# Indoor delivery robot with a lidded compartment

**Who and why**
- Municipal housing companies buy by tender. They want parcels and meals carried from the lobby to flat doors, for residents who cannot carry them.
- Caretakers keep each robot for ten years, so wear parts must be ordinary trade items.

**Carrying and access**
- 15 kg; a bag 220 × 200 mm and 320 mm tall fits under the shut lid.
- The edge that the user reaches over: at most 850 mm high.
- The lid opens and closes by itself, and presses a finger with at most 150 N.
- Contents stay locked without power; staff can still open a dead robot.
- One litre spilt inside must not reach the electrics.

**Driving**
- 1 m/s; 7 hours on a charge.
- Turns within a 550 mm circle; at most 50 kg empty.
- Ramps of 1 in 8, door sills of 10 mm, lift gaps of 30 mm.
- Stops within 0.5 m from 1 m/s on level tiles, also when power fails. Never drives over a stair edge.
- Emergency stop to ISO 13850.
- One person can push a dead robot with under 50 N.

**Existing charging dock**
- Two sprung contacts, 141 and 173 mm above the floor, reach 20 mm inside the robot's outline.
- 29.2 V, 7 A. The robot may arrive 40 mm off centre.

**Service**
- One technician changes the battery on site in 15 minutes.

**Volume and cost**
- 200 a year.
- Build cost at most €6,000; tooling at most €15,000 in all.

**Maker**
- A mid-sized equipment firm with machining, welding, sheet and plastics shops. Moulders, foundries, extruders, printers, painters and electronics assemblers are on call.

---

## What the building asks of the robot

I assume 43 kg empty, so 58 kg laden (569 N). I design for an 8° ramp, a little over 1 in 8.

- Holding on the ramp: 569 × sin 8° = 79 N.
- Moving off up it at 1 m/s²: 79 + 58 = 137 N.
- People: 100 N on a cover or on the open lid's edge.
- Handling in a van: 3 g on what is fixed inside.

## Main choices

| Choice | Option | At the brief's limits | Result |
|---|---|---|---|
| Running gear | All wheels rigid | At the foot of a 1 in 8 ramp the drive wheels hang 163 × 0.125 × 201/364 = 11 mm off the floor | Out |
| | Sprung drive wheels | At 5 N/mm, an 11 mm drop takes 55 N off a tyre that bears about 120 N | Out |
| | Drive wheel and rear castor on a rocker | Load is shared by lever lengths, not by travel | Chosen |
| Access | Side door | Swings into the corridor; 15 kg can lean on it | Out |
| | Top lid | Opens upward, over the robot | Chosen |
| Lid drive | Gas spring | Someone must shut it | Out |
| | Motor on the hinge | A 40 × 56 mm gearbox does not fit 9 mm below the rim | Out |
| | Motor low in the wall, crank and link | Fits beside the liner | Chosen |
| Covers | Injection moulded | Tools for shells 460 mm across break the €15,000 limit | Out |
| | Bent and vacuum-formed sheet | Simple forms only | Chosen |

## Six wheels that all stay down

Each rocker pivots 88 mm behind the axle and 39 mm above the floor. It swings 6° each way, which moves the wheel 9 mm; the ramp asks 5.6°. Laden, I estimate 124 N on each tyre. Moving off uphill then needs a friction of 137/248 = 0.55, before weight shifts to the rear. That is close to what clean tile gives.

**Drive torque.** The 165 mm hub wheel needs 79 × 0.0825/2 = 3.3 N m to hold the climb and 5.7 N m to move off. The bought hub servo gives 5 N m lasting and 10 N m peak, without a reducer. Its 835°/s is 1.2 m/s.

**Axle.** A 3 g knock puts 372 N on the tyre, 31 mm outside the clamp. On the 16 mm axle with 14 mm flats that is about 33 MPa with the lead's 8 mm bore, or 86 if 0.6 of it also acts sideways at the floor; mild steel yields at 235. The hub brings its own bearings. The rocker turns in polymer bushes on a 16 mm journal of a stainless shaft.

**Brakes.** Spring-applied, 6 N m each: 2 × 6/0.0825 = 145 N, or 2.5 m/s² while the tyres hold. Braking shifts weight off them, so tiles of friction 0.6 allow about 1.8. A lever at the back lifts both by cable, without power.

## Seeing through a slot

A lidar on top of the bin misses low objects, and one behind the bumper sees only half a circle. I put it in a 36 mm slot between base and bin. The bin stands on four 16 mm posts. From the lidar they all lie within 36° of straight back, inside the 90° that a 270° scanner cannot see.

A depth camera watches the floor ahead. Four drop sensors look under the bumper, and three ultrasonic sensors cover reversing.

## A bin that is low at the user's side

The rim is level in front and falls at the back on a 400 mm radius. The user therefore reaches over the seal at about 758 mm, while the front stays at 798. The mouth is 252 × 229 mm. Above a bag pushed right to the back, the lid's lowest point is about 350 mm over the mat.

The liner is a cemented tub with its screw holes 249 mm above the mat. One litre stands 1,000,000/59,200 = 17 mm deep. A 5 mm kerb runs round the mouth, and a gutter drains outward.

## A lid that cannot be driven down on a hand

The lid weighs about 1.4 kg, with its centre 0.17 m from the hinge: 2.3 N m. The linkage ratio is at least 1.25, so the crank needs 1.8 N m. The worm gearmotor can give 4 N m, but a friction clutch slips at 2.5.

A one-way roller clutch lets the motor lift and lower the lid, not pull it down. It shuts by weight alone: 7 to 8 N at the free edge and under 100 N at 25 mm from the hinge.

A spring shoots the lock's bolt, and a solenoid draws it. A key turns a cam that draws it without power.

## Materials and processes at 200 a year

| Pieces | Material | Process, and what it asks |
|---|---|---|
| Base and top plates, uprights, frames, battery fittings | Steel S235 | Laser, bend, powder; flat blanks, threads in the plate |
| Castor arms | Steel S355 | Laser, bend |
| Deck, bin floor, lid sheets, lid lever | Aluminium 5052-H32 | Laser; bent or rolled where needed |
| Rockers, axle caps, pivot and hinge blocks | Aluminium 6061-T6 | Milled; rocker and block profiles cut with their bore in one set-up |
| Pivot shaft, hinge and link pins | Stainless 303 | Turned; clip grooves |
| Bin posts, clutch hub | Steel 11SMnPb30 | Turned |
| Crank, link, striker | Steel S235 | Laser; striker bent; pivot bores reamed |
| Skirts, bin wall, liner wall, rim, kerb | ABS | Cut flat, bent hot; curved one way only |
| Base top, lower band | ABS | Vacuum formed; the base top has 2 mm of draft in 33 |
| Touch pod, contact pads | PA12 | Powder printed |
| Camera bezel | Resin | Resin printed |
| Charging strips; their studs | Copper; brass C360 | Cut and rolled; turned |

Hub wheels, castors, bumper profile, battery, driver, computer, sensors, locks and switches are bought. Each can be reordered from the trade.

## Power and cables

The LiFePO4 pack holds 24 V × 24 Ah = 576 Wh; at 80 W that is 7.2 hours. It lies low between the wheels. The stop button cuts the drives, lets the brakes close and stops the lid, while the computer stays on.

Motor leads leave through the axles and rise in a bow that gives with the rockers. The bin's harness climbs a tube behind the lidar. Leads to the skirts hang in loops, so that a skirt comes away before it is unplugged.

## Assembly and service

1. Front castors, battery tray and straps, and uprights go on the base plate.
2. The running gear is built aside, lifted in from below and screwed on from above.
3. The loaded deck, the top plate with its sensors, then the bumper and covers follow.
4. The bin is built upward from its floor; liner and lid come last.
5. The battery slides in from behind, and the rear skirt closes the base.

To change the battery, undo six skirt screws, two of them from below, and two at its stop. The axle caps take 4 N m and no more, or they bend.

## Check against the brief

- **Payload and bag:** met; 350 mm for a 320 mm bag, and 15 kg midway between the posts puts 147 × 180/4/417 = 16 MPa on a 100 mm strip of the floor, of 193.
- **Reach:** met, 758 mm.
- **Automatic lid:** to be tested.
- **Finger force:** missed near the hinge; under 100 N at 25 mm from it. Within 2.3/150 = 0.015 m the lid's weight presses with more than 150 N, and the hinge guard has to end at 11 mm, because the lid panel shuts into the room beyond: 2.3/0.011 = 209 N. A rubber apron from lid to rim, folding away from the hinge, must keep fingers 20 mm off it: 2.3/0.02 = 115 N. How it folds and where it is fixed has to be worked out.
- **Locking, and opening without power:** met by spring bolt and key.
- **Spill:** to be tested for tight seams.
- **Speed:** met, 1.2 m/s.
- **Running time:** missed with an aged pack. New it gives 7.2 h, to be tested; aged to 80% it gives 5.8 h, so the pack must hold 7 × 80/0.8 = 700 Wh when new: 30 Ah, about 1.4 kg more, and room for it has to be found.
- **Turning circle:** met, 500 mm over the bumper and 510 over the corners of the fully open lid.
- **Mass:** 43 kg estimated; to be weighed.
- **Ramp:** torque suffices; grip to be tested.
- **Sills and gaps:** to be tested. Standing against a 10 mm sill, the 50 mm front castors need about 1.33 × 190 = 250 N, more than the tyres grip. The robot needs a slow run-up, and 20 mm sills are beyond it. Once it has stopped there, the controller backs it off by 0.3 m and returns at 0.6 m/s, which it reaches in 0.6²/(2 × 1) = 0.18 m: the lift asks 190 × 0.01 = 1.9 J, and of the laden robot's 58 × 0.6²/2 = 10.4 J the knock on the edge leaves about ((25 − 10)/25)² = 36%, or 3.8 J. A 30 mm gap asks 15/20 × 190 = 143 N of the 0.6 × 248 = 149 that the tyres grip, so it needs the run-up too, and square on: lengthwise the 18 mm castors drop in.
- **Stopping:** 1²/(2 × 1.8) = 0.28 m, which leaves 0.22 s to react; to be tested.
- **Stair edges:** to be tested. The drop sensors see 0.13 m ahead of the castors; from 0.6 m/s braking takes 0.6²/(2 × 1.8) = 0.10 m, so 0.05 s is left to react. If that is too short, this speed must fall. Above it the depth camera must have seen the floor.
- **ISO 13850:** missed, as the red button lacks a yellow background. It must get one, and its circuit has to be shown to reach PL c.
- **Pushing when dead:** about 15 N estimated; to be tested.
- **Dock:** met in the middle; to be tested at 40 mm off centre, where the contacts are pressed in by only 2 mm. The strips lie 14.5 mm inside the outline in the middle and 18 mm at 40 mm off centre, at heights of 141 and 173 mm, and reach 48 mm each side; the charging path is fused at 10 A.
- **Battery change:** to be timed.
- **Trade parts:** met for wheels, castors, battery and bushes; missed for the charging strips and the gasket, which are made to drawing. They must become stock copper bar and foam strip.
- **Cost and tooling:** not costed. Sheet covers, printed small parts and bought hub wheels serve them.

One weak spot must go. Empty and braked, a forward push of about 85 N at the rim tips the robot, and a backward pull of about 45 N rocks it on to its buffers. People may push with 100 N, so this need is missed: the front castors must touch the floor more than 163 × 100/85 = 192 mm ahead of the axle, in a base that grows, charging strips included, within the 550 mm circle. Diagonally it tips sooner: the line from a front castor to the tyre passes 147 mm from the middle, so 85 × 147/163 = 77 N. That line must pass 192 mm out too, which asks a track of more than 2 × 192 = 384 mm, not 340. Even then 100 × 0.80/1.09 = 73 N at the edge of the open lid tips it, so before the lid opens a foot must come down 0.30 m ahead of the axle: 43 × 9.81 × 0.30/1.09 = 116 N. Tipping backward has to be worked out for the same 100 N. The model that follows still lacks all this, the apron at the hinge, the larger pack, the stop button's yellow background and the stock copper and foam strips, and must not be released without them. The other weak spots stay open. A 100 N pull at the open lid's edge puts 32 N m on its lever, so the joint there, two M4 studs in a 2 mm sheet, has to be worked out before release and tested. Taking out the liner means cutting a bead of sealant.

design.py (build123d, millimetres) builds the pieces and their assembly, and ends with product, the parts list, where each made piece names the folder of its shop programs. Its other words: bodies: what moves as one, the first standing still; joins: how the copies of a body hold; joints: a tree, each at 0 in the pose drawn; stops: copies that meet at the end of a range; loops: pins that close a linkage; rolls: how it runs on the floor; cables: drawn only; order: each copy with the way it comes from, and how far; show: about six seconds of the product at work; along: threaded on before the wire is fixed; carries: the load of its use; yearly: how many are made in a year; spec: the ratings, loads, sizes and flows of such a product; drives: what moves each axis; tools: tool points with their payload. Part 1 of 4:

FILE: design.py
"""Indoor delivery robot: a round two-wheel base, a lidar slot, and a bin with a motor-driven lid. The front faces -y."""

import math
from functools import cache

from build123d import *


# ---- Threads: ISO metric coarse
PITCH = {3: 0.5, 4: 0.7, 5: 0.8, 6: 1, 8: 1.25}
CORE = {3: 2.5, 4: 3.3, 5: 4.2, 6: 5, 8: 6.8}
CLEAR = {3: 3.4, 4: 4.5, 5: 5.5, 6: 6.6, 8: 9}
SINK = {4: 9, 5: 11.2}  # ISO 10642 heads
CLINCH, STANDOFF_M3, STANDOFF_M4, INSERT_M4 = {4: 5.4, 5: 6.4}, 4.2, 7.1, 5  # holes for self-clinching parts and heat-set inserts
TAPPING, PILOT = (2.9, 9.5), (2.3, 7.5)  # thread-forming screws in plastic, and their holes
BREAK = 0.5  # lead-in chamfers

# ---- Base covers
SHELL_T = 3
BASE_R, SKIRT_Z, SEAM_Z, SEAM_GAP, TOP_GAP = 230, 87, 289, 0.4, 1  # the skirts slide in 1 above the bumper
TOP_FOOT_R, SHOULDER_R, SHOULDER_Z, TOP_R, TOP_Z, TOP_EDGE = 231, 229, 322, 220, 354, 8  # draft below the shoulder
TOP_SCREWS = [(s * x, y) for s in (1, -1) for x, y in ((113, -153), (105, 65))]  # the rear pair lies under the bin
LIP_DOWN, LIP_UP, LIP_ARC = 9, 16, 150  # the lips hang from the base top and back both skirts
TAB_H, TAB_ARC, TAB_SCREW_ARC, TAB_LEVELS = 28, 13, 3.5, (130, 258)
BLOCK_W, BLOCK_DEEP, BLOCK_T, BLOCK_SCREW_R, BLOCK_LIFT = 24, 19, 10, 215, 22
BUMPER_R, BUMPER_Z, BUMPER_H, BUMPER_T, BUMPER_FOOT = 250, 62, 24, 2.8, 6
SWITCH_STRIP, SWITCH_ARC, BUMPER_LEAD_Z, BUMPER_LEADS = (14, 10), 179, 77, (240, 120)  # a strip in front and one at the back
CAMERA_Z, CAMERA, CAMERA_Y, CAMERA_SCREWS = 243, (90, 25, 25), -227, 45
BEZEL, BEZEL_TOP, BEZEL_Y, WINDOW, WINDOW_T = (110, 44), (99, 33), -234, (79, 15), 1.5
LENSES = [(-29, 6), (-11, 10), (18, 7), (31, 5)]
CAMERA_PLAY, BEZEL_COLLAR, COLLAR_PLAY = 2, (1, 1.5), 0.3  # the bezel's collar centres it in the skirt
CONTACT_LEVELS, CONTACT, CONTACT_T, CONTACT_R = (141, 173), (97, 11), 1.5, 234
PAD, PAD_TOP = (108, 22), (101, 15)
PANEL_HOLE, MAIN_SWITCH_Z = 22.3, 243  # 22 mm panel parts, IEC 60947-5-1
SONAR_ANGLES, SONAR_Z, SONAR_L = (55, 90, 125), 150, 22  # three ultrasonic sensors watch the way behind
RELEASE_Z, RELEASE_L, RELEASE_OUTLET, RELEASE_HANDLE = 197, 34, 27, (56, 10, 14)  # a quarter turn of this lever lifts both wheel brakes
LIDAR_Y, LIDAR_Z, LIDAR_W, LIDAR_HEAD, LIDAR_H, LIDAR_SCREWS = -177, 318, 48, 39, 70, 32

# ---- Chassis
PLATE_Z, BASE_PLATE_T, PLATE_T, CARRIER_T = 66, 5, 4, 3
PLATE_TOP, PLATE_R = PLATE_Z + BASE_PLATE_T, BASE_R - CARRIER_T - 0.2
TOP_PLATE_R, TOP_PLATE_Z = 202, TOP_Z - SHELL_T - PLATE_T
UPRIGHT, UPRIGHT_W, UPRIGHT_T, UPRIGHT_LEG, UPRIGHT_SCREWS = (112, 122), 56, 3, 26, (22, 17)
DECK_Z, DECK_T, DECK_W, DECK_NOSE, DECK_LIP, DECK_GATE, DECK_SCREW_DROP = 205, 2, 360, 90, 24, (164, 10), 15
DECK_HOLES, DECK_HOLE = [(100, -2), (-100, -2)], 22
BATTERY, BATTERY_PAD_T, STRAP_T, STRAP_W, STRAP_SCREW, TRAY_END = (150, 220, 105), 14, 2, 30, (88, 60), 40  # the pack lies above the bumper, and slides out at the back
STRAP_PLAY, STRAP_LIP, HANDLE, HANDLE_RISE = 1, (100, 12, 20), (100, 34, 7), 90  # the lip's width, length and angle
STOP_W, STOP_H, STOP_T, STOP_FOOT, STOP_SCREW, STOP_SLOT = 64, 45, 3, 32, (18, 20), 10
BRACKET_T, BRACKET_W, BRACKET_Y, BRACKET_SCREW = 2.5, 64, -146, (16, -131)
CASTOR_SCREWS, CASTOR_PLATE, CASTOR_D, CASTOR_W, TRAIL = 38, (50, 2.5), 50, 18, 20
FRONT_CASTOR, REAR_CASTOR = (198, 22.5), (62, 181)  # in front by radius and angle, at the back by x and y
# The drop sensors look out under the bumper, 25 degrees down, and see an edge 130 before the castors reach it: room to stop from 0.6 m/s, the speed of
# turning. Faster than that the robot runs only forward, over floor that the depth camera has seen from 0.7 m ahead.
# It backs at 0.2 m/s, and stops 0.3 m short of what the ultrasonic sensors find. If they miss it, it stops in 8, within the bumper's travel of 14.
DROP_SENSOR, DROP_SCREWS, DROP_BODY, DROP_AIM, DROP_LEAD = (124, 168), 22, (12, 14, 16), 25, 10
POSTS, POST_D, POST_THREAD = [(x, y) for x in (-90, 90) for y in (-35, 85)], 16, 14
TUBE_Y, TUBE_D, TUBE_SPIGOT, TUBE_BORE, TUBE_PROUD = 152, 24, 20, 15, 6  # it stands proud of the bin floor, and takes no water from it
COMPUTER_AT, COMPUTER, COMPUTER_SCREWS = (-92, -66), (130, 90, 45), (110, 70)
DRIVER_AT, DRIVER, DRIVER_SCREWS = (95, -66), (150, 90, 31), (130, 70)
COMPUTER_SOCKETS, DRIVER_TERMINALS = {1: (-48, -24, 20, 44), -1: (24, 46)}, (-56, -28, 0, 28, 56)
SOCKET, SOCKET_RISE, TERMINAL, TERMINAL_Y, TERMINAL_RISE, BATTERY_SOCKET, BATTERY_SOCKET_RISE = (15, 4, 12), 18, (22, 12, 10), 36, 12, (24, 16, 12), 70
UNIT_THREAD, SENSOR_THREAD, MOTOR_THREAD, LIDAR_LEAD_Y, SWITCH_L = 7, 6, 8, LIDAR_Y + 8, 36
RADIO_AT, RADIO, RADIO_SCREWS, RADIO_SOCKETS = (-140, 73), (50, 64, 22), 44, ((5, 0), (15, 20))
BOARD_T, BOARD_LIFT, BOARD_HOLE = 1.6, 8, 3.2
MAIN_AT, MAIN_BOARD, MAIN_HOLES = (0, 64), (180, 100), [(x, y) for x in (-85, 0, 85) for y in (-45, 45)]
MAIN_PLUGS = {"battery": (68, 40), "driver": (68, -38), "dock": (16, -41), "computer": (-80, -22), "lidar": (-80, -8), "radio": (-80, 6), "bin": (-18, 43),
              "drop 1": (-52, 43), "drop 2": (-14, -43), "drop 3": (-68, 43), "drop 4": (-26, -43), "computer bus": (-54, -43), "driver bus": (32, -43),
              "front bumper": (-40, -43), "rear bumper": (-38, 43), "sonar 1": (-23, 10), "sonar 2": (-35, 10), "sonar 3": (-47, 10), "release": (8, 7)}
LID_BOARD_AT, LID_BOARD, LID_BOARD_HOLES = (-64, 141), (50, 100), [(x, y) for x in (-21, 21) for y in (-46, 46)]
LID_PLUGS = {"harness": (0, 45), "motor": (0, -45), "stop": (-20, 34), "lock": (-20, 13), "panel": (-20, 0), "shut": (-20, -13), "open": (-20, -25)}
COVER_X, COVER_W, COVER_T, COVER_LIP, COVER_SPACER = (-119, 13), 58, 1, 9, (5.5, 45, 6)  # a roof over lid board and cable tube; the spacer's flats, length and stud

# ---- Drive wheel, a bought 6.5 inch hub servo: z runs from the drum's outer face along the axle
TRACK, TYRE_D, TYRE_W, TREAD_BLOCKS = 340, 165, 45, 30
RIM_D, FLANGE_D, FLANGE_T, DRUM_L, HUB_BOSS, BOSS_END, COVER_SCREW_R = 130, 138, 4, 44, 44, 52, 61
STATOR_D, STATOR_Z, AXLE_D, AXLE_FLATS, AXLE_END, AXLE_BORE = 100, (10, 40), 16, 14, 86, (8, 10)
AXLE_Z, HUB_X = TYRE_D / 2, TRACK / 2 + (DRUM_L + FLANGE_T) / 2
MOTOR_LEAD = 7.5  # three phases of 1.5 mm2, two cores for the brake, and seven for Hall sensors and encoder
RELEASE_HEAD, HEAD_GAP, HEAD_NOTCH = (20, 36, 8), 2, (207, 34)  # the brake's hand release, on the axle's outer end: width, reach, thickness; its notch in the base plate
END_FLOAT, BUSH_PRESS, BUSH_FLANGE = 0.3, 0.05, 1

# ---- Rockers: each carries a drive wheel and a rear castor, so that all six wheels stay on the floor and the tyres bear over 40% of the weight
# The pivot lies 98 behind the body's centre of mass. Laden, the front castors stay down to 2.9 m/s2 or 16 degrees: more than the brakes ask (2.5), or moving off up 8 degrees (2.4).
ROCKER_X, ROCKER_W, PIVOT_Y, PIVOT_Z, ROCK = 124, 30, 88, 39, 6  # the foot and the crest of an 8 degree ramp ask 5.6 degrees
ROCKER_NOSE, ROCKER_BELLY, ROCKER_TAIL, TOWER_L, TOWER_TOP = (-50, 38, 48), (18, 24), (134, 34, 51), 44, AXLE_Z + 2  # y, underside and top; the belly's half length and underside
CLAMP_SCREW, CLAMP_THREAD, CAP_H, CAP_GAP, GROOVE_W = (8.5, 15), 17, 14, 1, 16.06
PIVOT_D, PIVOT_BAR, PIVOT_BUSH, PIVOT_GROOVE, PIVOT_TIP = 16, 18, (18, 11, 24), (12, 1.35), 2.5  # the groove takes a DIN 6799 clip
SUPPORT, SUPPORT_SCREWS, SUPPORT_THREAD, SET_SCREW_L = (16, 26, 42), 16, 11, 8  # the pivot blocks hang under the base plate
SUPPORT_X = ROCKER_X - ROCKER_W / 2 - BUSH_FLANGE - END_FLOAT - SUPPORT[0] / 2
ARM_T, ARM_FRONT, ARM_STEP, ARM_SCREWS, ARM_THREAD = 5, (70, 52), (130, 22), (8, (62, 123)), 11  # the foot's inner front corner; where the step begins, and its run
ARM_ROOT, ARM_EAR, ARM_WINDOW = 126, (150, 148), (20, 32)  # where the stepped tongue leaves the foot; the corner of the ear that meets the rear buffer; room for the pivot block
WELL, TOWER_WINDOW, LEAD_WINDOW, CASTOR_NOTCH = (57, 182), (104, 58), (80, 24), (33, 90, 124)
BUFFER, BUFFERS = (16, 4), ((ROCKER_X, -40), (141, 137.5))

# ---- Bin: z runs from the crest of the rim
BIN_W, BIN_DEEP, BIN_R, RIM_Z = 390, 360, 120, 798
FLAT_X, FLAT_Y = BIN_W / 2 - BIN_R, BIN_DEEP / 2 - BIN_R
ARCH_Y, ARCH_R = -70, 400  # the rim is level in front of ARCH_Y and curves down behind it
BAND_R, BAND_Z, WALL_Z, BAND_STEP, BAND_EDGE = 220, 390, 476, 2, 5
BAND_MOUTH = (344, BIN_DEEP - 2 * SHELL_T + SEAM_GAP, 97)
UPPER_H, UPPER_T, BAND_SEAM, GLUE = 30, 5, 1, 0.1
RIM_DROP, MOUTH, MOUTH_Y, RIM_PLAY = 12, (252, 229, 38), -10.5, (0.5, 2.3)  # the rim plate's underside ends so far inside the wall's outer face: all round, and at the back
LEVER_WINDOW, STRIKER_WINDOW = (-52, 17, 120), (135.5, 10, 35)  # their middles, widths and lengths in the rim plate
KERB_T, KERB_W = 5, (12, 3)  # a kerb round the mouth and round both windows turns spills aside; the lever's nuts come down beside it
LEDGE, SEALANT = (148, 12, 20, 2), (5, 2)  # the rim plate lies on the wall, and its sloping back on a ledge too (length, width, height, flat top), and a bead seals it to the upper band
DRAIN, DRAIN_AT = (16, 5), (-88, 699.5)  # the gutter behind the lid empties through the band, beside the touch pod
GASKET_W, GASKET_T = 6, 8  # soft polyurethane foam, 2 kPa: 1.7 N m squeeze it to 5.5, and the lid's weight gives 2.3
LINER_OUT, LINER_BOTTOM_T, MAT_T, LINER_POCKET, LINER_SCREW_Z = 6, 8, 2, (16, 5), 655  # the liner is a tight tub, and keeps what is spilt
FLOOR_R, FLOOR_Z, FLOOR_T, LID_BOARD_LIFT = 213, 391, 5, 7
FLOOR_TOP = FLOOR_Z + FLOOR_T
PILLAR, PILLAR_D, PILLAR_THREAD, WALL_BLOCK = (181, 50), 12, 10, (20, 20, 10)
LAP_W, LAP_ARC, LAP_Z = 17, 8, (480, 754)
STOP_AT, SPEAKER_AT, GRILLE = (25, 725), (36, 522), (4.5, 8, 16)  # the stop button stands high on the left side, in reach from front and back
TOUCH, TOUCH_RIM, TOUCH_DEEP, TOUCH_Z = (122, 78), (10, 3), 18, 623
POD_FACE, POD_TOP, POD_TILT, POD_BOSS, POD_SCREWS = (146, 102), (6, 674), 30, (9, 10), (580, 640)  # the pod turns the touch panel up to the user

# ---- Lid and its drive
LID_W, LID_FRONT, LID_BACK, LID_CORNERS, LID_T, LID_GAP = 405, -156, 154, (115, 48), 2, 0.5
LID_PANEL = (380, -151, 146, (107, 86))
KNOB_Y, KNOB_D, KNOB_H = 136, 18, 3
HINGE_Y, HINGE_Z, HINGE_X, HINGE_SCREWS, HINGE_SCREW_Z = -164, 789, 52.5, 23, 774
LID_OPEN, LID_FULL, LID_STOP = 55, 80, 81
# The hinge guard fills the slot between band and lid, just below the rim. The lid's front edge clears it by 1.4 to 4.5, and has nothing to close on
GUARD_DROP = 1
GUARD_END, GUARD_PLAY, GUARD_NOTCH = -110, 2, (31.5, 106.5, 0.8)  # where it ends; its gap to the lid panel; the ends of a hinge's notch, and the gap to the knuckle
KNUCKLE_R, HINGE_W, HINGE_THREAD, HINGE_PIN, HINGE_BUSH = 7.5, 36, 11, 8, (10, 9, 14)
SPACER, SPACER_HOLE = (4.3, 6, 8), 6.2  # the hinge screws clamp through steel spacers, not through the plastic
LEAF_W, LEAF_L, LEAF_T, LEAF_STUDS = 30, 27, 3, (15, 20.5)
FRAME_T, HINGE_FRAME_W, HINGE_FRAME_FOOT = 3, 112, 28
DRIVE_X, CRANK_AT, DRIVE_FRAME, MOTOR_SCREWS = -162, (-10, 545), (42, 24, 630), [(y, z) for y in (-14, 14) for z in (-12, 28)]
CRANK_R, CRANK_T, CRANK_X, MOTOR_SHAFT, LINK_L, LINK_T, LINK_W, LINK_PIN, LINK_BUSH = 90, 4, -148, 8, 270, 3, 16, 6, (8, 3, 12)
CRANK_STOP_R, CRANK_STOP_L, SHAFT_SHOULDER = 72, 12, 10  # a post on the drive frame stops the crank if the lid is lifted by hand, and the link passes over its end
# Roller clutch HFL0822: the motor lifts the lid and lowers it, but cannot pull it down. The lid shuts by its weight alone: 96 N at 25 from the hinge, 8 N at its free edge.
# Slip clutch: three disc springs in series press two linings on the crank with 300 N, and follow them as they bed in. It slips at 2.5 N m, when the lid is blocked or pushed shut. z runs from the hub's back
ROLLER_D, ROLLER_L, ROLLER_PRESS = 12, 22, 0.03
CLUTCH_D, CLUTCH_FLANGE, CLUTCH_SEAT, CLUTCH_THREAD, CLUTCH_FLATS = 28, 5, 20, 18, 16
LINING_T, PRESSER_D, PRESSER_T, DISC_SPRING, DISC_SPRINGS, CLUTCH_NUT = 1, 36, 2, (18.3, 35.5, 0.9, 1.88), 3, (24, 3)
SEAT_END = CLUTCH_FLANGE + 1.5 * LINING_T + CRANK_T
PRESSER_Z = CLUTCH_FLANGE + 2 * LINING_T + CRANK_T
NUT_Z = PRESSER_Z + PRESSER_T + DISC_SPRINGS * DISC_SPRING[3]
CLUTCH_END, CLUTCH_X = ROLLER_L, CRANK_X - CRANK_T - LINING_T - CLUTCH_FLANGE
SHAFT_GROOVE = (6, 0.75, CLUTCH_END + END_FLOAT / 2)  # for a DIN 6799 clip
LEVER_EYE, LEVER_ROOT, LEVER_TIP, LEVER_T, LEVER_FOOT, LEVER_STUDS = (100, -60), (58, 92), (84, -138), CRANK_T, 26, (18, (65, 85))
LEVER_SLOTS, LEVER_SLOT_W = ((62, 44), (73, 64), (84, 84)), 5
SENSOR_R, SENSOR_OFF, SENSOR, SENSOR_LUG, SENSOR_SCREW = 50, 4, (27, 10, 6), 3, 9  # the crank passes 1 over each switch, and trips it 5 degrees before the end
GEARBOX, CAN_FOOT, CAN_L = (40, 56, 28), 36, 69

# ---- Lid lock: a spring shoots its bolt through the striker, and the solenoid holds it back while the lid is open
LOCK_AT, LOCK_BODY, LOCK_FLANGE, LOCK_SCREWS = (20.5, 131, 702), (54, 30, 26), (42, 2.5), (42, 34)  # where the bolt leaves the body
BOLT, BOLT_THROW, BOLT_BEVEL, PLUNGER = 8, 10, 7, (12, 4, 24)  # shot, the bevel reaches 2 past the striker on either side
BOLT_TAIL = (4, 77.5, 22)  # the release rod: diameter, length and hook
LOCK_FRAME_Y, LOCK_FRAME_W, LOCK_FRAME_FOOT, LOCK_FRAME_SCREWS = MOUTH_Y + MOUTH[1] / 2 + LINER_OUT, 60, 28, 36
LOCK_X = LOCK_AT[0] + LOCK_BODY[0] / 2
STRIKER_X, STRIKER_T, STRIKER_W, STRIKER_STUD, STRIKER_EYE, STRIKER_WEB, STRIKER_PLAY = 14, 3, 20, -18, (13, 14), 6, 1.5
# Key release: a quarter turn swings a cam against the rod's hook and draws the bolt without power; the lid then lifts by hand
KEY_ANGLE, KEY_Z, KEY_BARREL, KEY_FLANGE, KEY_NUT = 82, 662, (19, 16, 30), (23, 3), (22, 3)  # its place on the rear corner; thread, flats and length of a 19 mm cam lock
KEY_PLUG, KEY_SQUARE, CAM_L, CAM_W, CAM_T = 13, 7, 45, 16, 2

LOW, HIGH, FROM_X = (Align.CENTER, Align.CENTER, Align.MIN), (Align.CENTER, Align.CENTER, Align.MAX), (Align.MIN, Align.CENTER, Align.CENTER)
UP, DOWN, FRONT, BACK, LEFT, RIGHT = (0, 0, 1), (0, 0, -1), (0, -1, 0), (0, 1, 0), (1, 0, 0), (-1, 0, 0)
SIDES = (1, -1)


# ---- Helpers
def four(x, y, at=(0, 0)):
    return [(at[0] + i * x, at[1] + j * y) for i in SIDES for j in SIDES]


def polar(r, angle):
    return r * math.cos(math.radians(angle)), r * math.sin(math.radians(angle))


def facing(point, way, x=None):
    """A place whose z axis points that way."""
    return Location(Plane(origin=point, x_dir=x or ((0, 0, 1) if abs(way[2]) < 0.5 else (1, 0, 0)), z_dir=way))


def holes(d, points, plane=Plane.XY, depth=None):
    with Locations(plane), Locations(*points):
        Hole(d / 2, depth)


def tapped(size, depth, points, plane=Plane.XY):
    """Blind threads, drilled three pitches deeper."""
    with Locations(plane), Locations(*points):
        Cylinder(size / 2, depth, align=HIGH, mode=Mode.SUBTRACT)
        Cylinder(CORE[size] / 2, depth + 3 * PITCH[size], align=HIGH, mode=Mode.SUBTRACT)


def sunk(size, points, plane):
    with Locations(plane), Locations(*points):
        CounterSinkHole(CLEAR[size] / 2, SINK[size] / 2, depth=10, counter_sink_angle=90)


def half_section(*outline):
    """The half section of a round piece, from (diameter, z) corners."""
    with BuildSketch(Plane.XZ) as section:
        Polygon(*[(d / 2, z) for d, z in outline], align=None)
    return section.sketch


def ring(bore, d, z0, z1):
    return half_section((bore, z0), (d, z0), (d, z1), (bore, z1))


def folded(plane, t, *corners, inside=None):
    """The section of a bent sheet about its middle line; the usual inside radius is one thickness."""
    with BuildSketch(plane) as section:
        with BuildLine():
            FilletPolyline(*corners, radius=(inside or t) + t / 2)
        trace(line_width=t)
    return section.sketch


def curved(r, t, z0, z1, arc, middle=0):
    """A sheet rolled to outside radius r, over that arc."""
    with BuildPart() as sheet:
        revolve(Rot(0, 0, middle - arc / 2) * ring(2 * (r - t), 2 * r, z0, z1), Axis.Z, arc)
    return sheet.part


def arch_line(lift):
    """The rim's profile, seen from the side."""
    centre, r = (ARCH_Y, -ARCH_R), ARCH_R + lift
    with BuildLine(Plane.YZ) as line:
        Line((-BUMPER_R, lift), (ARCH_Y, lift))
        CenterArc(centre, r, 90, -50)
    return line.wire()


def arch_height(y, lift):
    return math.sqrt((ARCH_R + lift) ** 2 - (y - ARCH_Y) ** 2) - ARCH_R


def under_arch(lift=0.0):
    """All that lies below the rim's profile."""
    line = arch_line(lift)
    a, b = sorted((line @ 0, line @ 1), key=lambda p: p.Y)
    outline = Wire([*line.edges(), *Wire.make_polygon([b, (0, b.Y, -RIM_Z), (0, a.Y, -RIM_Z), a], close=False).edges()])
    return Pos(-BUMPER_R, 0, 0) * Solid.extrude(Face(outline), (2 * BUMPER_R, 0, 0))


def sheet_on(line, sweep, room, t, toward):
    """A sheet whose one face runs along the line and lies within the room; its edges are square to it."""
    faces = [face for edge in line.edges() for face in (Pos(*(-Vector(sweep) / 2)) * Face.extrude(edge, sweep) & room).faces()]
    skin = Shell(faces)
    first = skin.faces()[0]
    return Solid.thicken(skin, t if first.normal_at().dot(toward(first.center())) > 0 else -t)


def arched(plan, lift, t):
    """A sheet with that plan, bent to the rim's profile, its underside so far above the rim."""
    return sheet_on(arch_line(lift), (4 * BUMPER_R, 0, 0), Pos(0, 0, -ARCH_R) * Solid.extrude(plan.face(), (0, 0, 2 * ARCH_R)), t, lambda p: Vector(UP))


def wrapped(line, room, t):
    """An upright sheet whose outside follows the line."""
    return sheet_on(line, (0, 0, 2 * RIM_Z), room, t, lambda p: Vector(-p.X, -p.Y, 0))


def round_line(w, deep, r, gap, y=0.0, seam=1):
    """A rounded rectangle that is open by the gap at the back (seam 1) or in front (-1)."""
    with BuildLine() as line:
        corners = [(gap, deep), (w, deep), (w, -deep), (-w, -deep), (-w, deep), (-gap, deep)]
        FilletPolyline(*[(a / 2, y + seam * b / 2) for a, b in corners], radius=r)
    return line.wire()


def above(z):
    return Pos(0, 0, z - RIM_Z) * Solid.make_box(1000, 1000, 1000, Plane((-500, -500, 0)))


def lid_plan(w, front, back, radii):
    with BuildSketch() as plan:
        with Locations((0, (front + back) / 2)):
            Rectangle(w, back - front)
        fillet(plan.vertices().group_by(Axis.Y)[0], radii[0])
        fillet(plan.vertices().group_by(Axis.Y)[-1], radii[1])
    return plan.sketch


def mouth_plan(grow):
    with BuildSketch() as plan, Locations((0, MOUTH_Y)):
        RectangleRounded(MOUTH[0] + 2 * grow, MOUTH[1] + 2 * grow, MOUTH[2] + grow)
    return plan.sketch


def bin_plan(grow):
    with BuildSketch() as plan:
        RectangleRounded(BIN_W + 2 * grow, BIN_DEEP + 2 * grow, BIN_R + grow)
    return plan.sketch


def rim_windows(grow):
    with BuildSketch() as plan:
        for x, (y, width, length) in ((CRANK_X, LEVER_WINDOW), (STRIKER_X, STRIKER_WINDOW)):
            with Locations((x, y)):
                RectangleRounded(width + 2 * grow, length + 2 * grow, 3 + grow)
    return plan.sketch


def turned_about_hinge(point, angle):
    """A point of the shut lid, given from the hinge, when the lid is open by that angle."""
    return Vector(HINGE_Y, HINGE_Z) + Vector(*point).rotate(Axis.Z, angle)


def linkage(angle):
    """The crank's and the link's angles from +y toward +z when the lid is open by that angle."""
    span = turned_about_hinge(LEVER_EYE, angle) - Vector(*CRANK_AT)
    crank = math.degrees(math.atan2(span.Y, span.X) - math.acos((CRANK_R**2 + span.length**2 - LINK_L**2) / (2 * CRANK_R * span.length)))
    link = span - Vector(*polar(CRANK_R, crank))
    return crank, math.degrees(math.atan2(link.Y, link.X))


# ---- Places that several pieces share
BIN = Pos(0, 0, RIM_Z)
CASTOR_PATTERN = four(CASTOR_SCREWS / 2, CASTOR_SCREWS / 2)
CASTOR_PLACES = [place for s in SIDES for place in (Pos(s * REAR_CASTOR[0], REAR_CASTOR[1]), Rot(0, 0, s * FRONT_CASTOR[1]) * Pos(0, -FRONT_CASTOR[0]))]
CASTORS = [tuple(place.position)[:2] for place in CASTOR_PLACES]
CASTOR_HOLES = [[tuple((place * Pos(p)).position)[:2] for p in CASTOR_PATTERN] for place in CASTOR_PLACES]
UPRIGHT_HOLES = [(x + i * UPRIGHT_SCREWS[0] / 2, y) for x, y in four(UPRIGHT[0], UPRIGHT[1] + UPRIGHT_SCREWS[1]) for i in SIDES]
SUPPORT_HOLES = four(SUPPORT_X, SUPPORT_SCREWS / 2, (0, PIVOT_Y))
ARM_HOLES = [(ROCKER_X + i * ARM_SCREWS[0], y) for i in SIDES for y in ARM_SCREWS[1]]
DROP_HOLES = [(x, y + i * DROP_SCREWS / 2) for x, y in four(*DROP_SENSOR) for i in SIDES]
TAB_SCREW_PLACES = [(90 + s * (90 - TAB_SCREW_ARC), z) for s in SIDES for z in TAB_LEVELS]
BLOCK_ANGLES = (225, 315, 45, 135)
BRACKET_HOLES = [((k - 1.5) * BRACKET_SCREW[0], BRACKET_SCREW[1]) for k in range(4)]
STOP_HOLES = [(s * STOP_SCREW[0], BATTERY[1] / 2 + STOP_SCREW[1]) for s in SIDES]
TOUCH_HOLES = four((TOUCH[0] + TOUCH_RIM[0]) / 2, (TOUCH[1] + TOUCH_RIM[0]) / 2)
POD_HOLES = [(s * TOUCH_HOLES[0][0], z) for s in SIDES for z in POD_SCREWS]
POD_PLANE = Plane((0, *POD_TOP), RIGHT, (0, *polar(1, POD_TILT))) * Pos(0, -POD_FACE[1] / 2)
LIDAR_HOLES = four(LIDAR_SCREWS / 2, LIDAR_SCREWS / 2, (0, LIDAR_Y))
COMPUTER_HOLES, DRIVER_HOLES, RADIO_HOLES = *[four(x / 2, y / 2) for x, y in (COMPUTER_SCREWS, DRIVER_SCREWS)], [(0, s * RADIO_SCREWS / 2) for s in SIDES]
UNIT_HOLES = [(at[0] + x, at[1] + y) for at, points in ((COMPUTER_AT, COMPUTER_HOLES), (DRIVER_AT, DRIVER_HOLES), (RADIO_AT, RADIO_HOLES)) for x, y in points]
MAIN_STANDOFFS = [(MAIN_AT[0] + x, MAIN_AT[1] + y) for x, y in MAIN_HOLES]
LID_STANDOFFS = [(LID_BOARD_AT[0] + y, LID_BOARD_AT[1] - x) for x, y in LID_BOARD_HOLES]
WALL_IN = BIN_DEEP / 2 - SHELL_T
HINGE_BACK = -WALL_IN + FRAME_T
HINGE_HOLES = [s * HINGE_X + i * HINGE_SCREWS / 2 for s in SIDES for i in SIDES]
LEAF_X = HINGE_X + HINGE_W / 2 + BUSH_FLANGE + END_FLOAT + LEAF_W / 2
LID_STUDS = [*[(s * LEAF_X + i * LEAF_STUDS[0] / 2, HINGE_Y + LEAF_STUDS[1]) for s in SIDES for i in SIDES], *[(CRANK_X - LEVER_STUDS[0], HINGE_Y + y) for y in LEVER_STUDS[1]]]
LID_UNDER = RIM_Z + LID_GAP - LID_T - HINGE_Z
FRAME_HOLES = [*[(x, -WALL_IN + 19) for x in (-40, 0, 40)], *[(DRIVE_X + DRIVE_FRAME[1] - 6, s * (DRIVE_FRAME[0] - 8)) for s in SIDES],
               *[(LOCK_X + s * LOCK_FRAME_SCREWS / 2, LOCK_FRAME_Y + 19) for s in SIDES]]
LINER_HOLES = [(x, LINER_SCREW_Z) for x, _ in FRAME_HOLES[5:]]
LOCK_HOLES = four(LOCK_SCREWS[0] / 2, LOCK_SCREWS[1] / 2, (LOCK_X, LOCK_AT[2]))
KNOB_PLACE = Pos(0, ARCH_Y, -ARCH_R) * Rot(-math.degrees(math.asin((KNOB_Y - ARCH_Y) / ARCH_R)), 0, 0) * Pos(0, 0, ARCH_R + LID_GAP)
STRIKER_PLACE = KNOB_PLACE * Pos(0, 0, -LID_T - STRIKER_W**2 / (8 * ARCH_R))  # the flat foot bears on the curved panel with its edges
CRANK_SHUT, CRANK_NOW, CRANK_FULL = (linkage(a)[0] for a in (0, LID_OPEN, LID_FULL))
SENSORS = [(Vector(*CRANK_AT) + Vector(SENSOR_R, s * SENSOR_OFF).rotate(Axis.Z, a), a) for a, s in ((CRANK_SHUT, -1), (CRANK_FULL, 1))]
CRANK_STOP = Vector(*CRANK_AT) + Vector(CRANK_STOP_R, (LINK_W + STANDOFF_M4) / 2).rotate(Axis.Z, linkage(LID_STOP)[0])
KEY_WAY = (*polar(1, KEY_ANGLE), 0)
KEY_PLACE = facing(Vector(FLAT_X, FLAT_Y, KEY_Z) + Vector(KEY_WAY) * BIN_R, KEY_WAY)
REAR_CONTROLS = [(90, MAIN_SWITCH_Z), (90, RELEASE_Z), *[(a, SONAR_Z) for a in SONAR_ANGLES]]


# ---- Chassis
def make_base_plate():
    with BuildPart() as plate:
        with BuildSketch():
            Circle(PLATE_R)
            with BuildSketch(mode=Mode.SUBTRACT) as wells:
                for s in SIDES:
                    with Locations((s * TRACK / 2, 0)):
                        Rectangle(*WELL)
                    for x, width in (TOWER_WINDOW, LEAD_WINDOW):
                        with Locations((s * (TRACK / 2 + x) / 2, 0)):
                            Rectangle(TRACK / 2 - x, width)
                    with Locations((s * (TRACK / 2 + HEAD_NOTCH[0]) / 2, 0)):
                        Rectangle(HEAD_NOTCH[0] - TRACK / 2, HEAD_NOTCH[1])
                    with Locations((s * sum(CASTOR_NOTCH[:2]) / 2, CASTOR_NOTCH[2])):
                        Rectangle(CASTOR_NOTCH[1] - CASTOR_NOTCH[0], PLATE_R, align=(Align.CENTER, Align.MIN))
                fillet(wells.vertices(), 3)
        extrude(amount=BASE_PLATE_T)
        holes(5, CASTOR_HOLES[1] + CASTOR_HOLES[3] + STOP_HOLES + four(*STRAP_SCREW))
        holes(CLEAR[5], UPRIGHT_HOLES + SUPPORT_HOLES)
        holes(STANDOFF_M4, [polar(BLOCK_SCREW_R, a) for a in BLOCK_ANGLES])
        holes(3, DROP_HOLES)
        holes(DROP_LEAD, four(*DROP_SENSOR))
    return plate.part


def make_bumper_carrier():
    with BuildPart() as carrier:
        add(curved(BASE_R, CARRIER_T, 0, SKIRT_Z - BUMPER_Z, 359.9, -60))
        radial_holes(CLEAR[6], [(a, BUMPER_LEAD_Z - BUMPER_Z) for a in BUMPER_LEADS])
    return carrier.part


def make_upright():
    h, t, half = TOP_PLATE_Z - PLATE_TOP, UPRIGHT_T, UPRIGHT_W / 2
    with BuildPart() as upright:
        extrude(folded(Plane.YZ, t, (UPRIGHT_LEG, t / 2), (t / 2, t / 2), (t / 2, h - t / 2), (UPRIGHT_LEG, h - t / 2)), half - 2 * t, both=True)
        extrude(folded(Plane.XY.offset(h / 2), t, (t / 2 - half, 20), (t / 2 - half, t / 2), (half - t / 2, t / 2), (half - t / 2, 20)), h / 2 - 2 * t - 6, both=True)
        holes(CLINCH[5], [(s * UPRIGHT_SCREWS[0] / 2, UPRIGHT_SCREWS[1]) for s in SIDES])
        holes(CLEAR[4], [(0, DECK_Z - DECK_SCREW_DROP - PLATE_TOP), (0, h - DECK_Z + DECK_SCREW_DROP + PLATE_TOP)], Plane.XZ)
    return upright.part


def make_deck():
    t, edge, half = DECK_T, UPRIGHT[1] - DECK_T / 2, UPRIGHT[0] + UPRIGHT_W / 2
    with BuildPart() as deck:
        extrude(folded(Plane.YZ, t, (-edge, -DECK_LIP), (-edge, -t / 2), (edge, -t / 2), (edge, -DECK_LIP)), half, both=True)
        with BuildSketch():
            RectangleRounded(DECK_W, 2 * DECK_NOSE + 44, 10)
        extrude(amount=-t)
        with Locations((0, edge, -DECK_GATE[1])):  # way out for the battery
            Box(DECK_GATE[0], 2 * t, DECK_LIP, align=HIGH, mode=Mode.SUBTRACT)
        holes(CLEAR[4], UNIT_HOLES)
        holes(STANDOFF_M3, MAIN_STANDOFFS)
        holes(DECK_HOLE, DECK_HOLES)
        holes(CLINCH[4], [(s * UPRIGHT[0], -DECK_SCREW_DROP) for s in SIDES], Plane.XZ)
    return deck.part


def make_top_plate():
    with BuildPart() as plate:
        with BuildSketch():
            Circle(TOP_PLATE_R)
            with Locations((0, LIDAR_Y - 10)):
                RectangleRounded(LIDAR_W + 8, LIDAR_W + 28, 4, mode=Mode.SUBTRACT)
            with Locations((0, 15)):
                RectangleRounded(120, 190, 20, mode=Mode.SUBTRACT)
            with Locations((150, 0), (-150, 0)):
                SlotOverall(140, 46, rotation=90, mode=Mode.SUBTRACT)
        extrude(amount=PLATE_T)
        sunk(5, UPRIGHT_HOLES, Plane.XY.offset(PLATE_T))
        holes(CLEAR[8], POSTS)
        holes(TUBE_SPIGOT + 0.4, [(0, TUBE_Y)])
        holes(4, TOP_SCREWS)
        holes(3, BRACKET_HOLES)
    return plate.part


def make_sensor_bracket():
    t, back = BRACKET_T, CAMERA_Y + CAMERA[2] + BRACKET_T / 2
    shelf, low = LIDAR_Z - TOP_PLATE_Z - t / 2, CAMERA_Z - TOP_PLATE_Z
    with BuildPart() as bracket:
        extrude(folded(Plane.YZ, t, (BRACKET_SCREW[1] + 9, -t / 2), (BRACKET_Y, -t / 2), (BRACKET_Y, shelf), (back, shelf), (back, low - 12)), BRACKET_W / 2, both=True)
        holes(CLEAR[3], BRACKET_HOLES + LIDAR_HOLES)
        with BuildSketch(Plane.XZ.offset(-back)), Locations(*[(s * CAMERA_SCREWS / 2, low) for s in SIDES]):
            SlotCenterToCenter(2 * CAMERA_PLAY, CLEAR[3], rotation=90)  # the camera is set to the height of its window
        extrude(amount=t, both=True, mode=Mode.SUBTRACT)
        holes(16, [(0, low)], Plane.XZ.offset(-back))
        holes(14, [(0, LIDAR_LEAD_Y)])
    return bracket.part


def make_battery_tray():
    t, end = STRAP_T, (BATTERY[1] + STRAP_T) / 2
    with BuildPart() as tray:
        extrude(folded(Plane.YZ, t, (-end, TRAY_END), (-end, t / 2), (end - 3 * t, t / 2)), BATTERY[0] / 2, both=True)
        with BuildSketch(), Locations((0, STRAP_SCREW[1]), (0, -STRAP_SCREW[1])):
            RectangleRounded(2 * STRAP_SCREW[0] + 16, STRAP_W, 3)
        extrude(amount=t)
        holes(CLEAR[5], four(*STRAP_SCREW))
    return tray.part


def make_battery_pad():
    with BuildPart() as pad:
        with BuildSketch():
            RectangleRounded(BATTERY[0] - 4, BATTERY[1] - 10, 6)
        extrude(amount=BATTERY_PAD_T)
    return pad.part


def make_battery_strap():
    t, side, foot = STRAP_T, BATTERY[0] / 2 + 1.5 * STRAP_T, STRAP_SCREW[0] + 8
    top, (width, length, angle) = BATTERY[2] + BATTERY_PAD_T + STRAP_PLAY + t / 2, STRAP_LIP
    root, (run, rise) = STRAP_W / 2 + 1.5 * t, polar(length, angle)
    with BuildPart() as strap:
        extrude(folded(Plane.XZ, t, (-foot, t / 2), (-side, t / 2), (-side, top), (side, top), (side, t / 2), (foot, t / 2)), STRAP_W / 2, both=True)
        extrude(folded(Plane.YZ, t, (0, top), (root, top), (root + run, top + rise)), width / 2, both=True)  # the lip leads the pack in
        holes(CLEAR[5], [(s * STRAP_SCREW[0], 0) for s in SIDES])
    return strap.part


def make_battery_stop():
    t = STOP_T
    with BuildPart() as stop:
        extrude(folded(Plane.YZ, t, (t / 2, STOP_H), (t / 2, t / 2), (STOP_FOOT, t / 2)), STOP_W / 2, both=True)
        with BuildSketch(), Locations(*[(s * STOP_SCREW[0], STOP_SCREW[1]) for s in SIDES]):
            SlotOverall(STOP_SLOT, CLEAR[5], rotation=90)  # it is pushed up to the pack
        extrude(amount=t, mode=Mode.SUBTRACT)
    return stop.part


def spacer_outline(d, length):
    return [(d - 2 * BREAK, 0), (d, BREAK), (d, length - BREAK), (d - 2 * BREAK, length)]


POST_L, PILLAR_L = FLOOR_Z - TOP_PLATE_Z - PLATE_T, WALL_Z - SHELL_T - FLOOR_TOP


def make_bin_post():
    with BuildPart() as post:
        revolve(half_section((CORE[8], 0), *spacer_outline(POST_D, POST_L), (CORE[8], POST_L)), Axis.Z)
        tapped(8, POST_THREAD, [(0, 0)], Plane.XY.offset(POST_L))
        tapped(8, POST_THREAD, [(0, 0)], Plane.YX)
    return post.part


TUBE_TOP = POST_L + FLOOR_T + TUBE_PROUD
TUBE_OUTLINE = [(TUBE_SPIGOT - 1, -PLATE_T), (TUBE_SPIGOT, BREAK - PLATE_T), (TUBE_SPIGOT, 0), (TUBE_D, 0), (TUBE_D, POST_L - END_FLOAT), (TUBE_SPIGOT, POST_L - END_FLOAT),
                (TUBE_SPIGOT, TUBE_TOP - BREAK), (TUBE_SPIGOT - 1, TUBE_TOP)]


def make_cable_tube():
    with BuildPart() as tube:
        revolve(half_section((TUBE_BORE, -PLATE_T), *TUBE_OUTLINE, (TUBE_BORE, TUBE_TOP)), Axis.Z)
    return tube.part


def board(size, screws):
    with BuildPart() as laminate:
        with BuildSketch():
            Rectangle(*size)
        extrude(amount=BOARD_T)
        holes(BOARD_HOLE, screws)
    return laminate.part


def make_main_board():
    return board(MAIN_BOARD, MAIN_HOLES)


def make_lid_board():
    return board(LID_BOARD, LID_BOARD_HOLES)


def make_board_cover():
    t, (x0, x1), y = COVER_T, COVER_X, LID_BOARD_AT[1]
    front, back = (y + s * (COVER_W - t) / 2 for s in (-1, 1))
    with BuildPart() as cover:
        extrude(folded(Plane.YZ.offset(x0), t, (front, -COVER_LIP), (front, t / 2), (back, t / 2), (back, -COVER_LIP)), x1 - x0, dir=LEFT)
        holes(CLEAR[3], LID_STANDOFFS)
    return cover.part


# ---- Rockers
CAP_LOW, CLIP_X = TOWER_TOP + CAP_GAP - AXLE_Z, ROCKER_X + ROCKER_W / 2 + BUSH_FLANGE + END_FLOAT
PIVOT_END, PIVOT_SHOULDER, PIN_PLAY, PIN_TIP = CLIP_X + PIVOT_GROOVE[1] + PIVOT_TIP, SUPPORT_X - SUPPORT[0] / 2, 0.05, 1.5
PIVOT_OUTLINE = [(PIVOT_BAR, PIVOT_SHOULDER), (PIVOT_D - PIN_PLAY, PIVOT_SHOULDER), (PIVOT_D - PIN_PLAY, PIVOT_END - BREAK), (PIVOT_D - PIN_PLAY - 2 * BREAK, PIVOT_END)]
ON_PIVOT = Pos(0, -PIVOT_Y, -PIVOT_Z)  # the rocker's origin lies on its pivot


def rocker_profile():
    (nose, nose_low, nose_top), (half, belly), (tail, tail_low, tail_top), tower = ROCKER_NOSE, ROCKER_BELLY, ROCKER_TAIL, TOWER_L / 2
    with BuildSketch() as profile:
        Polygon((nose, nose_top), (nose, nose_low), (PIVOT_Y - half, belly), (PIVOT_Y + half, belly), (tail, tail_low), (tail, tail_top),
                (tower, tail_top), (tower, TOWER_TOP), (-tower, TOWER_TOP), (-tower, nose_top), align=None)
        fillet(profile.vertices().filter_by(lambda v: abs(abs(v.X) - tower) < 0.1 and v.Y < TOWER_TOP - 1), 7)
        fillet(profile.vertices().filter_by(lambda v: v.Y < nose_top - 1), 3)
    return ON_PIVOT * (Plane.YZ * profile.sketch)


def make_rocker():
    with BuildPart() as rocker:
        extrude(rocker_profile(), ROCKER_W / 2, both=True)
        holes(PIVOT_BUSH[0], [(0, 0)], Plane.YZ)
        with Locations(ON_PIVOT * Pos(0, 0, AXLE_Z)):
            Box(ROCKER_W, GROOVE_W, AXLE_FLATS, mode=Mode.SUBTRACT)
        tapped(6, CLAMP_THREAD, four(*CLAMP_SCREW), ON_PIVOT * Pos(0, 0, TOWER_TOP))
        tapped(5, ARM_THREAD, ARM_HOLES, ON_PIVOT * Pos(-ROCKER_X, 0, ROCKER_TAIL[2]))
    return rocker.part


def make_axle_cap():
    with BuildPart() as cap:
        with BuildSketch(Plane.XY.offset(CAP_LOW)):
            RectangleRounded(ROCKER_W, TOWER_L, 2)
        extrude(amount=CAP_H)
        Box(ROCKER_W, GROOVE_W, AXLE_FLATS, mode=Mode.SUBTRACT)
        holes(CLEAR[6], four(*CLAMP_SCREW))
    return cap.part


def make_left_castor_arm():
    t, (x, y), half, (step, run), low = ARM_T, REAR_CASTOR, CASTOR_PLATE[0] / 2, ARM_STEP, ROCKER_TAIL[2]
    inner, outer, (ear_x, ear_y), beside = ROCKER_X - ROCKER_W / 2, ROCKER_X + ROCKER_W / 2, ARM_EAR, PIVOT_Y + ARM_WINDOW[1] / 2
    with BuildPart() as arm:
        section = folded(Plane.YZ.offset(x), t, (ARM_ROOT - t, low + t / 2), (step, low + t / 2), (step + run, PLATE_Z + t / 2), (y + half, PLATE_Z + t / 2), inside=2 * t)
        extrude(section, half, both=True)
        fillet(arm.edges().filter_by(Axis.Z).group_by(Axis.Y)[-1], 5)
        with BuildSketch(Plane.XY.offset(low)) as foot:
            Polygon((x - half, ARM_ROOT), (x - half, beside), ARM_FRONT, (outer, ARM_FRONT[1]), (outer, beside), (ear_x, ARM_ROOT), (ear_x, ear_y), (x + half + t, ear_y), (x + half + t, ARM_ROOT), align=None)
            fillet(foot.vertices().filter_by(lambda v: v.X > inner or abs(v.Y - ARM_ROOT) > 1), 3)
            with Locations((x + half + t / 2, ARM_ROOT)):
                Circle(t / 2, mode=Mode.SUBTRACT)  # bend relief
            with Locations((inner, PIVOT_Y)):
                RectangleRounded(*ARM_WINDOW, 2.5, align=(Align.MAX, Align.CENTER), mode=Mode.SUBTRACT)
        extrude(amount=t)
        holes(CLEAR[5], ARM_HOLES)
        holes(5, CASTOR_HOLES[0])
    return arm.part


def make_right_castor_arm():
    with BuildPart() as arm:
        add(mirror(make_left_castor_arm(), Plane.YZ, mode=Mode.PRIVATE))
    return arm.part


def make_pivot_block():
    (width, length, height), rise = SUPPORT, PLATE_Z - PIVOT_Z
    with BuildPart() as block:
        with BuildSketch(Plane.YZ) as profile:
            with Locations((0, rise)):
                Rectangle(length, height, align=(Align.CENTER, Align.MAX))
            fillet(profile.vertices().group_by(Axis.Y)[0], 8)
        extrude(amount=width / 2, both=True)
        holes(PIVOT_D, [(0, 0)], Plane.YZ)
        tapped(5, SUPPORT_THREAD, [(0, s * SUPPORT_SCREWS / 2) for s in SIDES], Plane.XY.offset(rise))
        Cylinder(5 / 2, height - rise, align=HIGH, mode=Mode.SUBTRACT)  # M5 for the set screw
    return block.part


def make_pivot_shaft():
    with BuildPart() as shaft:
        revolve(half_section((0, 0), (PIVOT_BAR, 0), *PIVOT_OUTLINE, (0, PIVOT_END)), Axis.Z)
        revolve(ring(PIVOT_GROOVE[0], PIVOT_D, CLIP_X, CLIP_X + PIVOT_GROOVE[1]), Axis.Z, mode=Mode.SUBTRACT)
        mirror(about=Plane.XY)
    return shaft.part


# Headed pins: diameter, length from the head to the groove, DIN 6799 groove, its width, head diameter and height
PINS = {"hinge": (HINGE_PIN, HINGE_W + LEAF_W + 2 * BUSH_FLANGE + 2 * END_FLOAT, 6, 0.75, 12, 2),
        "link": (LINK_PIN, LINK_T + BUSH_FLANGE + CRANK_T + 2 * END_FLOAT, 5, 0.75, 10, 1.5)}


def pin_outline(kind):
    d, grip, _, slit, head, high = PINS[kind]
    d, end = d - PIN_PLAY, grip + slit + PIN_TIP
    return [(head, -high), (head, 0), (d, 0), (d, end - BREAK), (d - 2 * BREAK, end)]


def pin(kind):
    d, grip, groove, slit, _, high = PINS[kind]
    with BuildPart() as headed:
        outline = pin_outline(kind)
        revolve(half_section((0, -high), *outline, (0, outline[-1][1])), Axis.Z)
        revolve(ring(groove, d, grip, grip + slit), Axis.Z, mode=Mode.SUBTRACT)
    return headed.part


def make_hinge_pin():
    return pin("hinge")


def make_link_pin():
    return pin("link")

# ---- Base covers
def bumper_form(inset):
    """The bumper's outside, or the face that lies so far inside it."""
    nose, r = BUMPER_H / 2 - inset, BASE_R + GLUE + inset
    with BuildPart() as form:
        with BuildSketch(Plane.XZ):
            with BuildLine():
                arc = CenterArc((BUMPER_R - BUMPER_H / 2, BUMPER_H / 2), nose, -90, 180)
                Polyline(arc @ 1, (r, BUMPER_H - inset), (r, inset), arc @ 0)
            make_face()
        revolve(axis=Axis.Z)
    return form.part


def make_bumper():
    with BuildPart() as bumper:
        add(bumper_form(0))
        add(bumper_form(BUMPER_T), mode=Mode.SUBTRACT)
        revolve(ring(2 * BASE_R, 2 * (BASE_R + BUMPER_T + 1), BUMPER_FOOT, BUMPER_H - BUMPER_FOOT), Axis.Z, mode=Mode.SUBTRACT)  # slit for the switch strip
    return bumper.part


def radial_holes(d, places):
    with Locations(*[facing((*polar(BASE_R, a), z), (*polar(1, a), 0)) for a, z in places]):
        Hole(d / 2, 4 * SHELL_T)


def skirt(middle):
    return curved(BASE_R, SHELL_T, 0, SEAM_Z - TOP_GAP - SKIRT_Z, 180 - math.degrees(SEAM_GAP / BASE_R), middle)


def make_front_skirt():
    grow = 2 * (CAMERA_PLAY + BEZEL_COLLAR[0] + COLLAR_PLAY)
    with BuildLine() as line:
        CenterArc((0, 0), BASE_R + 1, -110, 40)
    with BuildPart() as front:
        add(skirt(-90))
        with BuildSketch(Plane.XZ), Locations((0, CAMERA_Z - SKIRT_Z)):
            SlotOverall(CAMERA[0] + grow + 1, CAMERA[1] + grow)
        add(wrapped(line.wire(), extrude(amount=BUMPER_R, mode=Mode.PRIVATE), SHELL_T + 2), mode=Mode.SUBTRACT)
        radial_holes(CLEAR[4], [(-90, z - SKIRT_Z) for z in CONTACT_LEVELS])
    return front.part


def make_rear_skirt():
    with BuildPart() as rear:
        add(skirt(90))
        radial_holes(CLEAR[4], [(a, z - SKIRT_Z) for a, z in TAB_SCREW_PLACES])
        radial_holes(PANEL_HOLE, [(a, z - SKIRT_Z) for a, z in REAR_CONTROLS])
    return rear.part


def make_skirt_lip():
    with BuildPart() as lip:
        add(curved(BASE_R - SHELL_T - GLUE, SHELL_T, -LIP_DOWN, LIP_UP, LIP_ARC))
    return lip.part


def make_skirt_tab():
    with BuildPart() as tab:
        add(curved(BASE_R - SHELL_T, SHELL_T, -TAB_H / 2, TAB_H / 2, TAB_ARC))
        radial_holes(CLINCH[4], [(TAB_SCREW_ARC, 0)])
    return tab.part


def make_skirt_block():
    outside = BASE_R - SHELL_T - GLUE
    with BuildPart() as block:
        with BuildSketch():
            with Locations((outside - BLOCK_DEEP - BLOCK_SCREW_R, 0)):
                RectangleRounded(2 * BLOCK_DEEP, BLOCK_W, 3, align=(Align.MIN, Align.CENTER))
            with Locations((-BLOCK_SCREW_R, 0)):
                Circle(outside, mode=Mode.INTERSECT)
        extrude(amount=BLOCK_T)
        holes(INSERT_M4, [(0, 0)])
    return block.part


def top_form(inset, below=0):
    """The base top's outside, or the face that lies so far inside it."""
    lean = (TOP_FOOT_R - SHOULDER_R) / (SHOULDER_Z - SEAM_Z)
    with BuildPart() as form:
        with BuildSketch(Plane.XZ) as section:
            Polygon((0, -below), (TOP_FOOT_R + lean * below - inset, -below), (SHOULDER_R - inset, SHOULDER_Z - SEAM_Z - inset / 6), (TOP_R - 0.75 * inset, TOP_Z - SEAM_Z - inset), (0, TOP_Z - SEAM_Z - inset), align=None)
            fillet(section.vertices().group_by(Axis.Y)[-1].sort_by(Axis.X)[-1], TOP_EDGE - inset)
        revolve(axis=Axis.Z)
    return form.part


LIDAR_WINDOW = (LIDAR_W + 3, LIDAR_W + 3, 2.5)


def make_base_top():
    top = Plane.XY.offset(TOP_Z - SEAM_Z)
    with BuildPart() as cover:
        add(top_form(0))
        add(top_form(SHELL_T, 1), mode=Mode.SUBTRACT)
        with BuildSketch(top), Locations((0, LIDAR_Y)):
            RectangleRounded(*LIDAR_WINDOW)
        extrude(amount=-2 * SHELL_T, mode=Mode.SUBTRACT)
        holes(POST_D + 2, POSTS)
        holes(TUBE_D + 1, [(0, TUBE_Y)])
        holes(CLEAR[4], TOP_SCREWS)
    return cover.part


def blister(foot, top, back, front):
    """A raised oblong with round ends and sloping sides, about -y, between two distances from the robot's axis."""
    with BuildPart() as raised:
        for size, y in ((foot, back), (top, front)):
            with BuildSketch(Plane.XZ.offset(y)):
                SlotOverall(*size)
        loft()
    return raised.part


def make_camera_bezel():
    with BuildPart() as bezel:
        add(blister(BEZEL, BEZEL_TOP, BASE_R - 8, -BEZEL_Y))
        fillet(bezel.faces().sort_by(Axis.Y)[0].edges(), 3)
        Cylinder(BASE_R + GLUE, 2 * BEZEL[1], mode=Mode.SUBTRACT)
        with BuildSketch(Plane.XZ):
            SlotOverall(*[size + 2 * (CAMERA_PLAY + BEZEL_COLLAR[0]) for size in CAMERA[:2]])
        extrude(amount=BASE_R + 1)
        Cylinder(BASE_R - BEZEL_COLLAR[1], 2 * BEZEL[1], mode=Mode.SUBTRACT)
        for size, y in (((CAMERA[0] + 2 * CAMERA_PLAY, CAMERA[1] + 2 * CAMERA_PLAY), BASE_R), ((WINDOW[0] + 6.4, WINDOW[1] + 6.4), -BEZEL_Y - 1.5), (WINDOW, -BEZEL_Y)):
            with BuildSketch(Plane.XZ):
                SlotOverall(*size)
            extrude(amount=y, mode=Mode.SUBTRACT)
    return bezel.part


def make_window():
    """Smoked acrylic: it looks black, and lets the camera's infrared through."""
    with BuildPart() as pane:
        with BuildSketch():
            SlotOverall(WINDOW[0] + 6, WINDOW[1] + 6)
        extrude(amount=WINDOW_T)
    return pane.part


def make_contact_pad():
    with BuildPart() as pad:
        add(blister(PAD, PAD_TOP, BASE_R - 8, CONTACT_R + 1))
        revolve(ring(2 * (BASE_R + GLUE), 2 * CONTACT_R, -PAD[1], PAD[1]), Axis.Z, mode=Mode.INTERSECT)
        holes(CLEAR[4], [(0, 0)], Plane.XZ.offset(BASE_R), 10)
        holes(STUD_HEAD[0] + 0.6, [(0, 0)], Plane.XZ.offset(CONTACT_R), STUD_HEAD[1])
    return pad.part


def make_charging_strip():
    with BuildPart() as strip:
        with BuildSketch(Plane.XZ) as outline:
            SlotOverall(*CONTACT)
        room = extrude(amount=BUMPER_R, mode=Mode.PRIVATE)
        with BuildLine() as line:
            CenterArc((0, 0), CONTACT_R + CONTACT_T, -110, 40)
        add(wrapped(line.wire(), room, CONTACT_T))
    return strip.part


STUD_HEAD, STUD_L, STUD_THREAD = (8, 1.5), 15, 10
STUD_OUTLINE = [(STUD_HEAD[0], 0), (STUD_HEAD[0], STUD_HEAD[1]), (4, STUD_HEAD[1]), (4, STUD_L - BREAK), (3, STUD_L)]


def make_contact_stud():
    with BuildPart() as stud:
        revolve(half_section((0, 0), *STUD_OUTLINE, (0, STUD_L)), Axis.Z)
    return stud.part


# ---- Bin
def flare_section(z, inset):
    """The lower band's outline at that height: a circle at its foot, the bin's rounded rectangle at its top."""
    share, r, points = z / (WALL_Z - BAND_Z), BIN_R + BAND_STEP, []
    for angle in range(0, 360, 5):
        c, s = map(abs, polar(1, angle))
        along = FLAT_X * c + FLAT_Y * s
        reach = along + math.sqrt(r * r - FLAT_X**2 - FLAT_Y**2 + along**2)
        reach = (FLAT_X + r) / c if reach * s < FLAT_Y else (FLAT_Y + r) / s if reach * c < FLAT_X else reach
        slope = (BAND_R - reach) / (WALL_Z - BAND_Z)
        points.append((*polar(BAND_R + share * (reach - BAND_R) - inset * math.hypot(1, slope), angle), z))
    return Face(Wire(Edge.make_spline(points, periodic=True, parameters=list(range(len(points) + 1)))))


def band_form(inset, below=0):
    """The lower band's outside, or the face that lies so far inside it."""
    with BuildPart() as form:
        loft([flare_section(-below, inset), flare_section(WALL_Z - BAND_Z - inset, inset)], ruled=True)
        fillet(form.faces().sort_by(Axis.Z)[-1].edges(), BAND_EDGE - inset)
    return form.part


def make_lower_band():
    with BuildPart() as band:
        add(band_form(0))
        offset(amount=-SHELL_T, openings=band.faces().sort_by(Axis.Z)[0])
        with BuildSketch(Plane.XY.offset(WALL_Z - BAND_Z)):
            RectangleRounded(*BAND_MOUTH)
        extrude(amount=-SHELL_T - 1, mode=Mode.SUBTRACT)
        holes(CLEAR[4], four(*PILLAR), Plane.XY.offset(WALL_Z - BAND_Z), SHELL_T + 1)
    return band.part


def make_bin_floor():
    with BuildPart() as floor:
        with BuildSketch():
            Circle(FLOOR_R)
        extrude(amount=FLOOR_T)
        holes(CLEAR[8], POSTS)
        holes(TUBE_SPIGOT + 0.4, [(0, TUBE_Y)])
        sunk(4, [(y, x) for x, y in four(*PILLAR)], Plane.YX)
        holes(4, FRAME_HOLES)
        holes(STANDOFF_M3, LID_STANDOFFS)
    return floor.part


def make_band_pillar():
    with BuildPart() as pillar:
        revolve(half_section((0, 0), *spacer_outline(PILLAR_D, PILLAR_L), (0, PILLAR_L)), Axis.Z)
        tapped(4, PILLAR_THREAD, [(0, 0)], Plane.XY.offset(PILLAR_L))
        tapped(4, PILLAR_THREAD, [(0, 0)], Plane.YX)
    return pillar.part


def make_wall_block():
    with BuildPart() as block:
        with BuildSketch(), Locations((BIN_W / 2 - SHELL_T - PILLAR[0], 0)):
            RectangleRounded(*WALL_BLOCK[:2], 1, align=(Align.MAX, Align.CENTER))
        extrude(amount=WALL_BLOCK[2])
        holes(CLEAR[4], [(0, 0)])
    return block.part
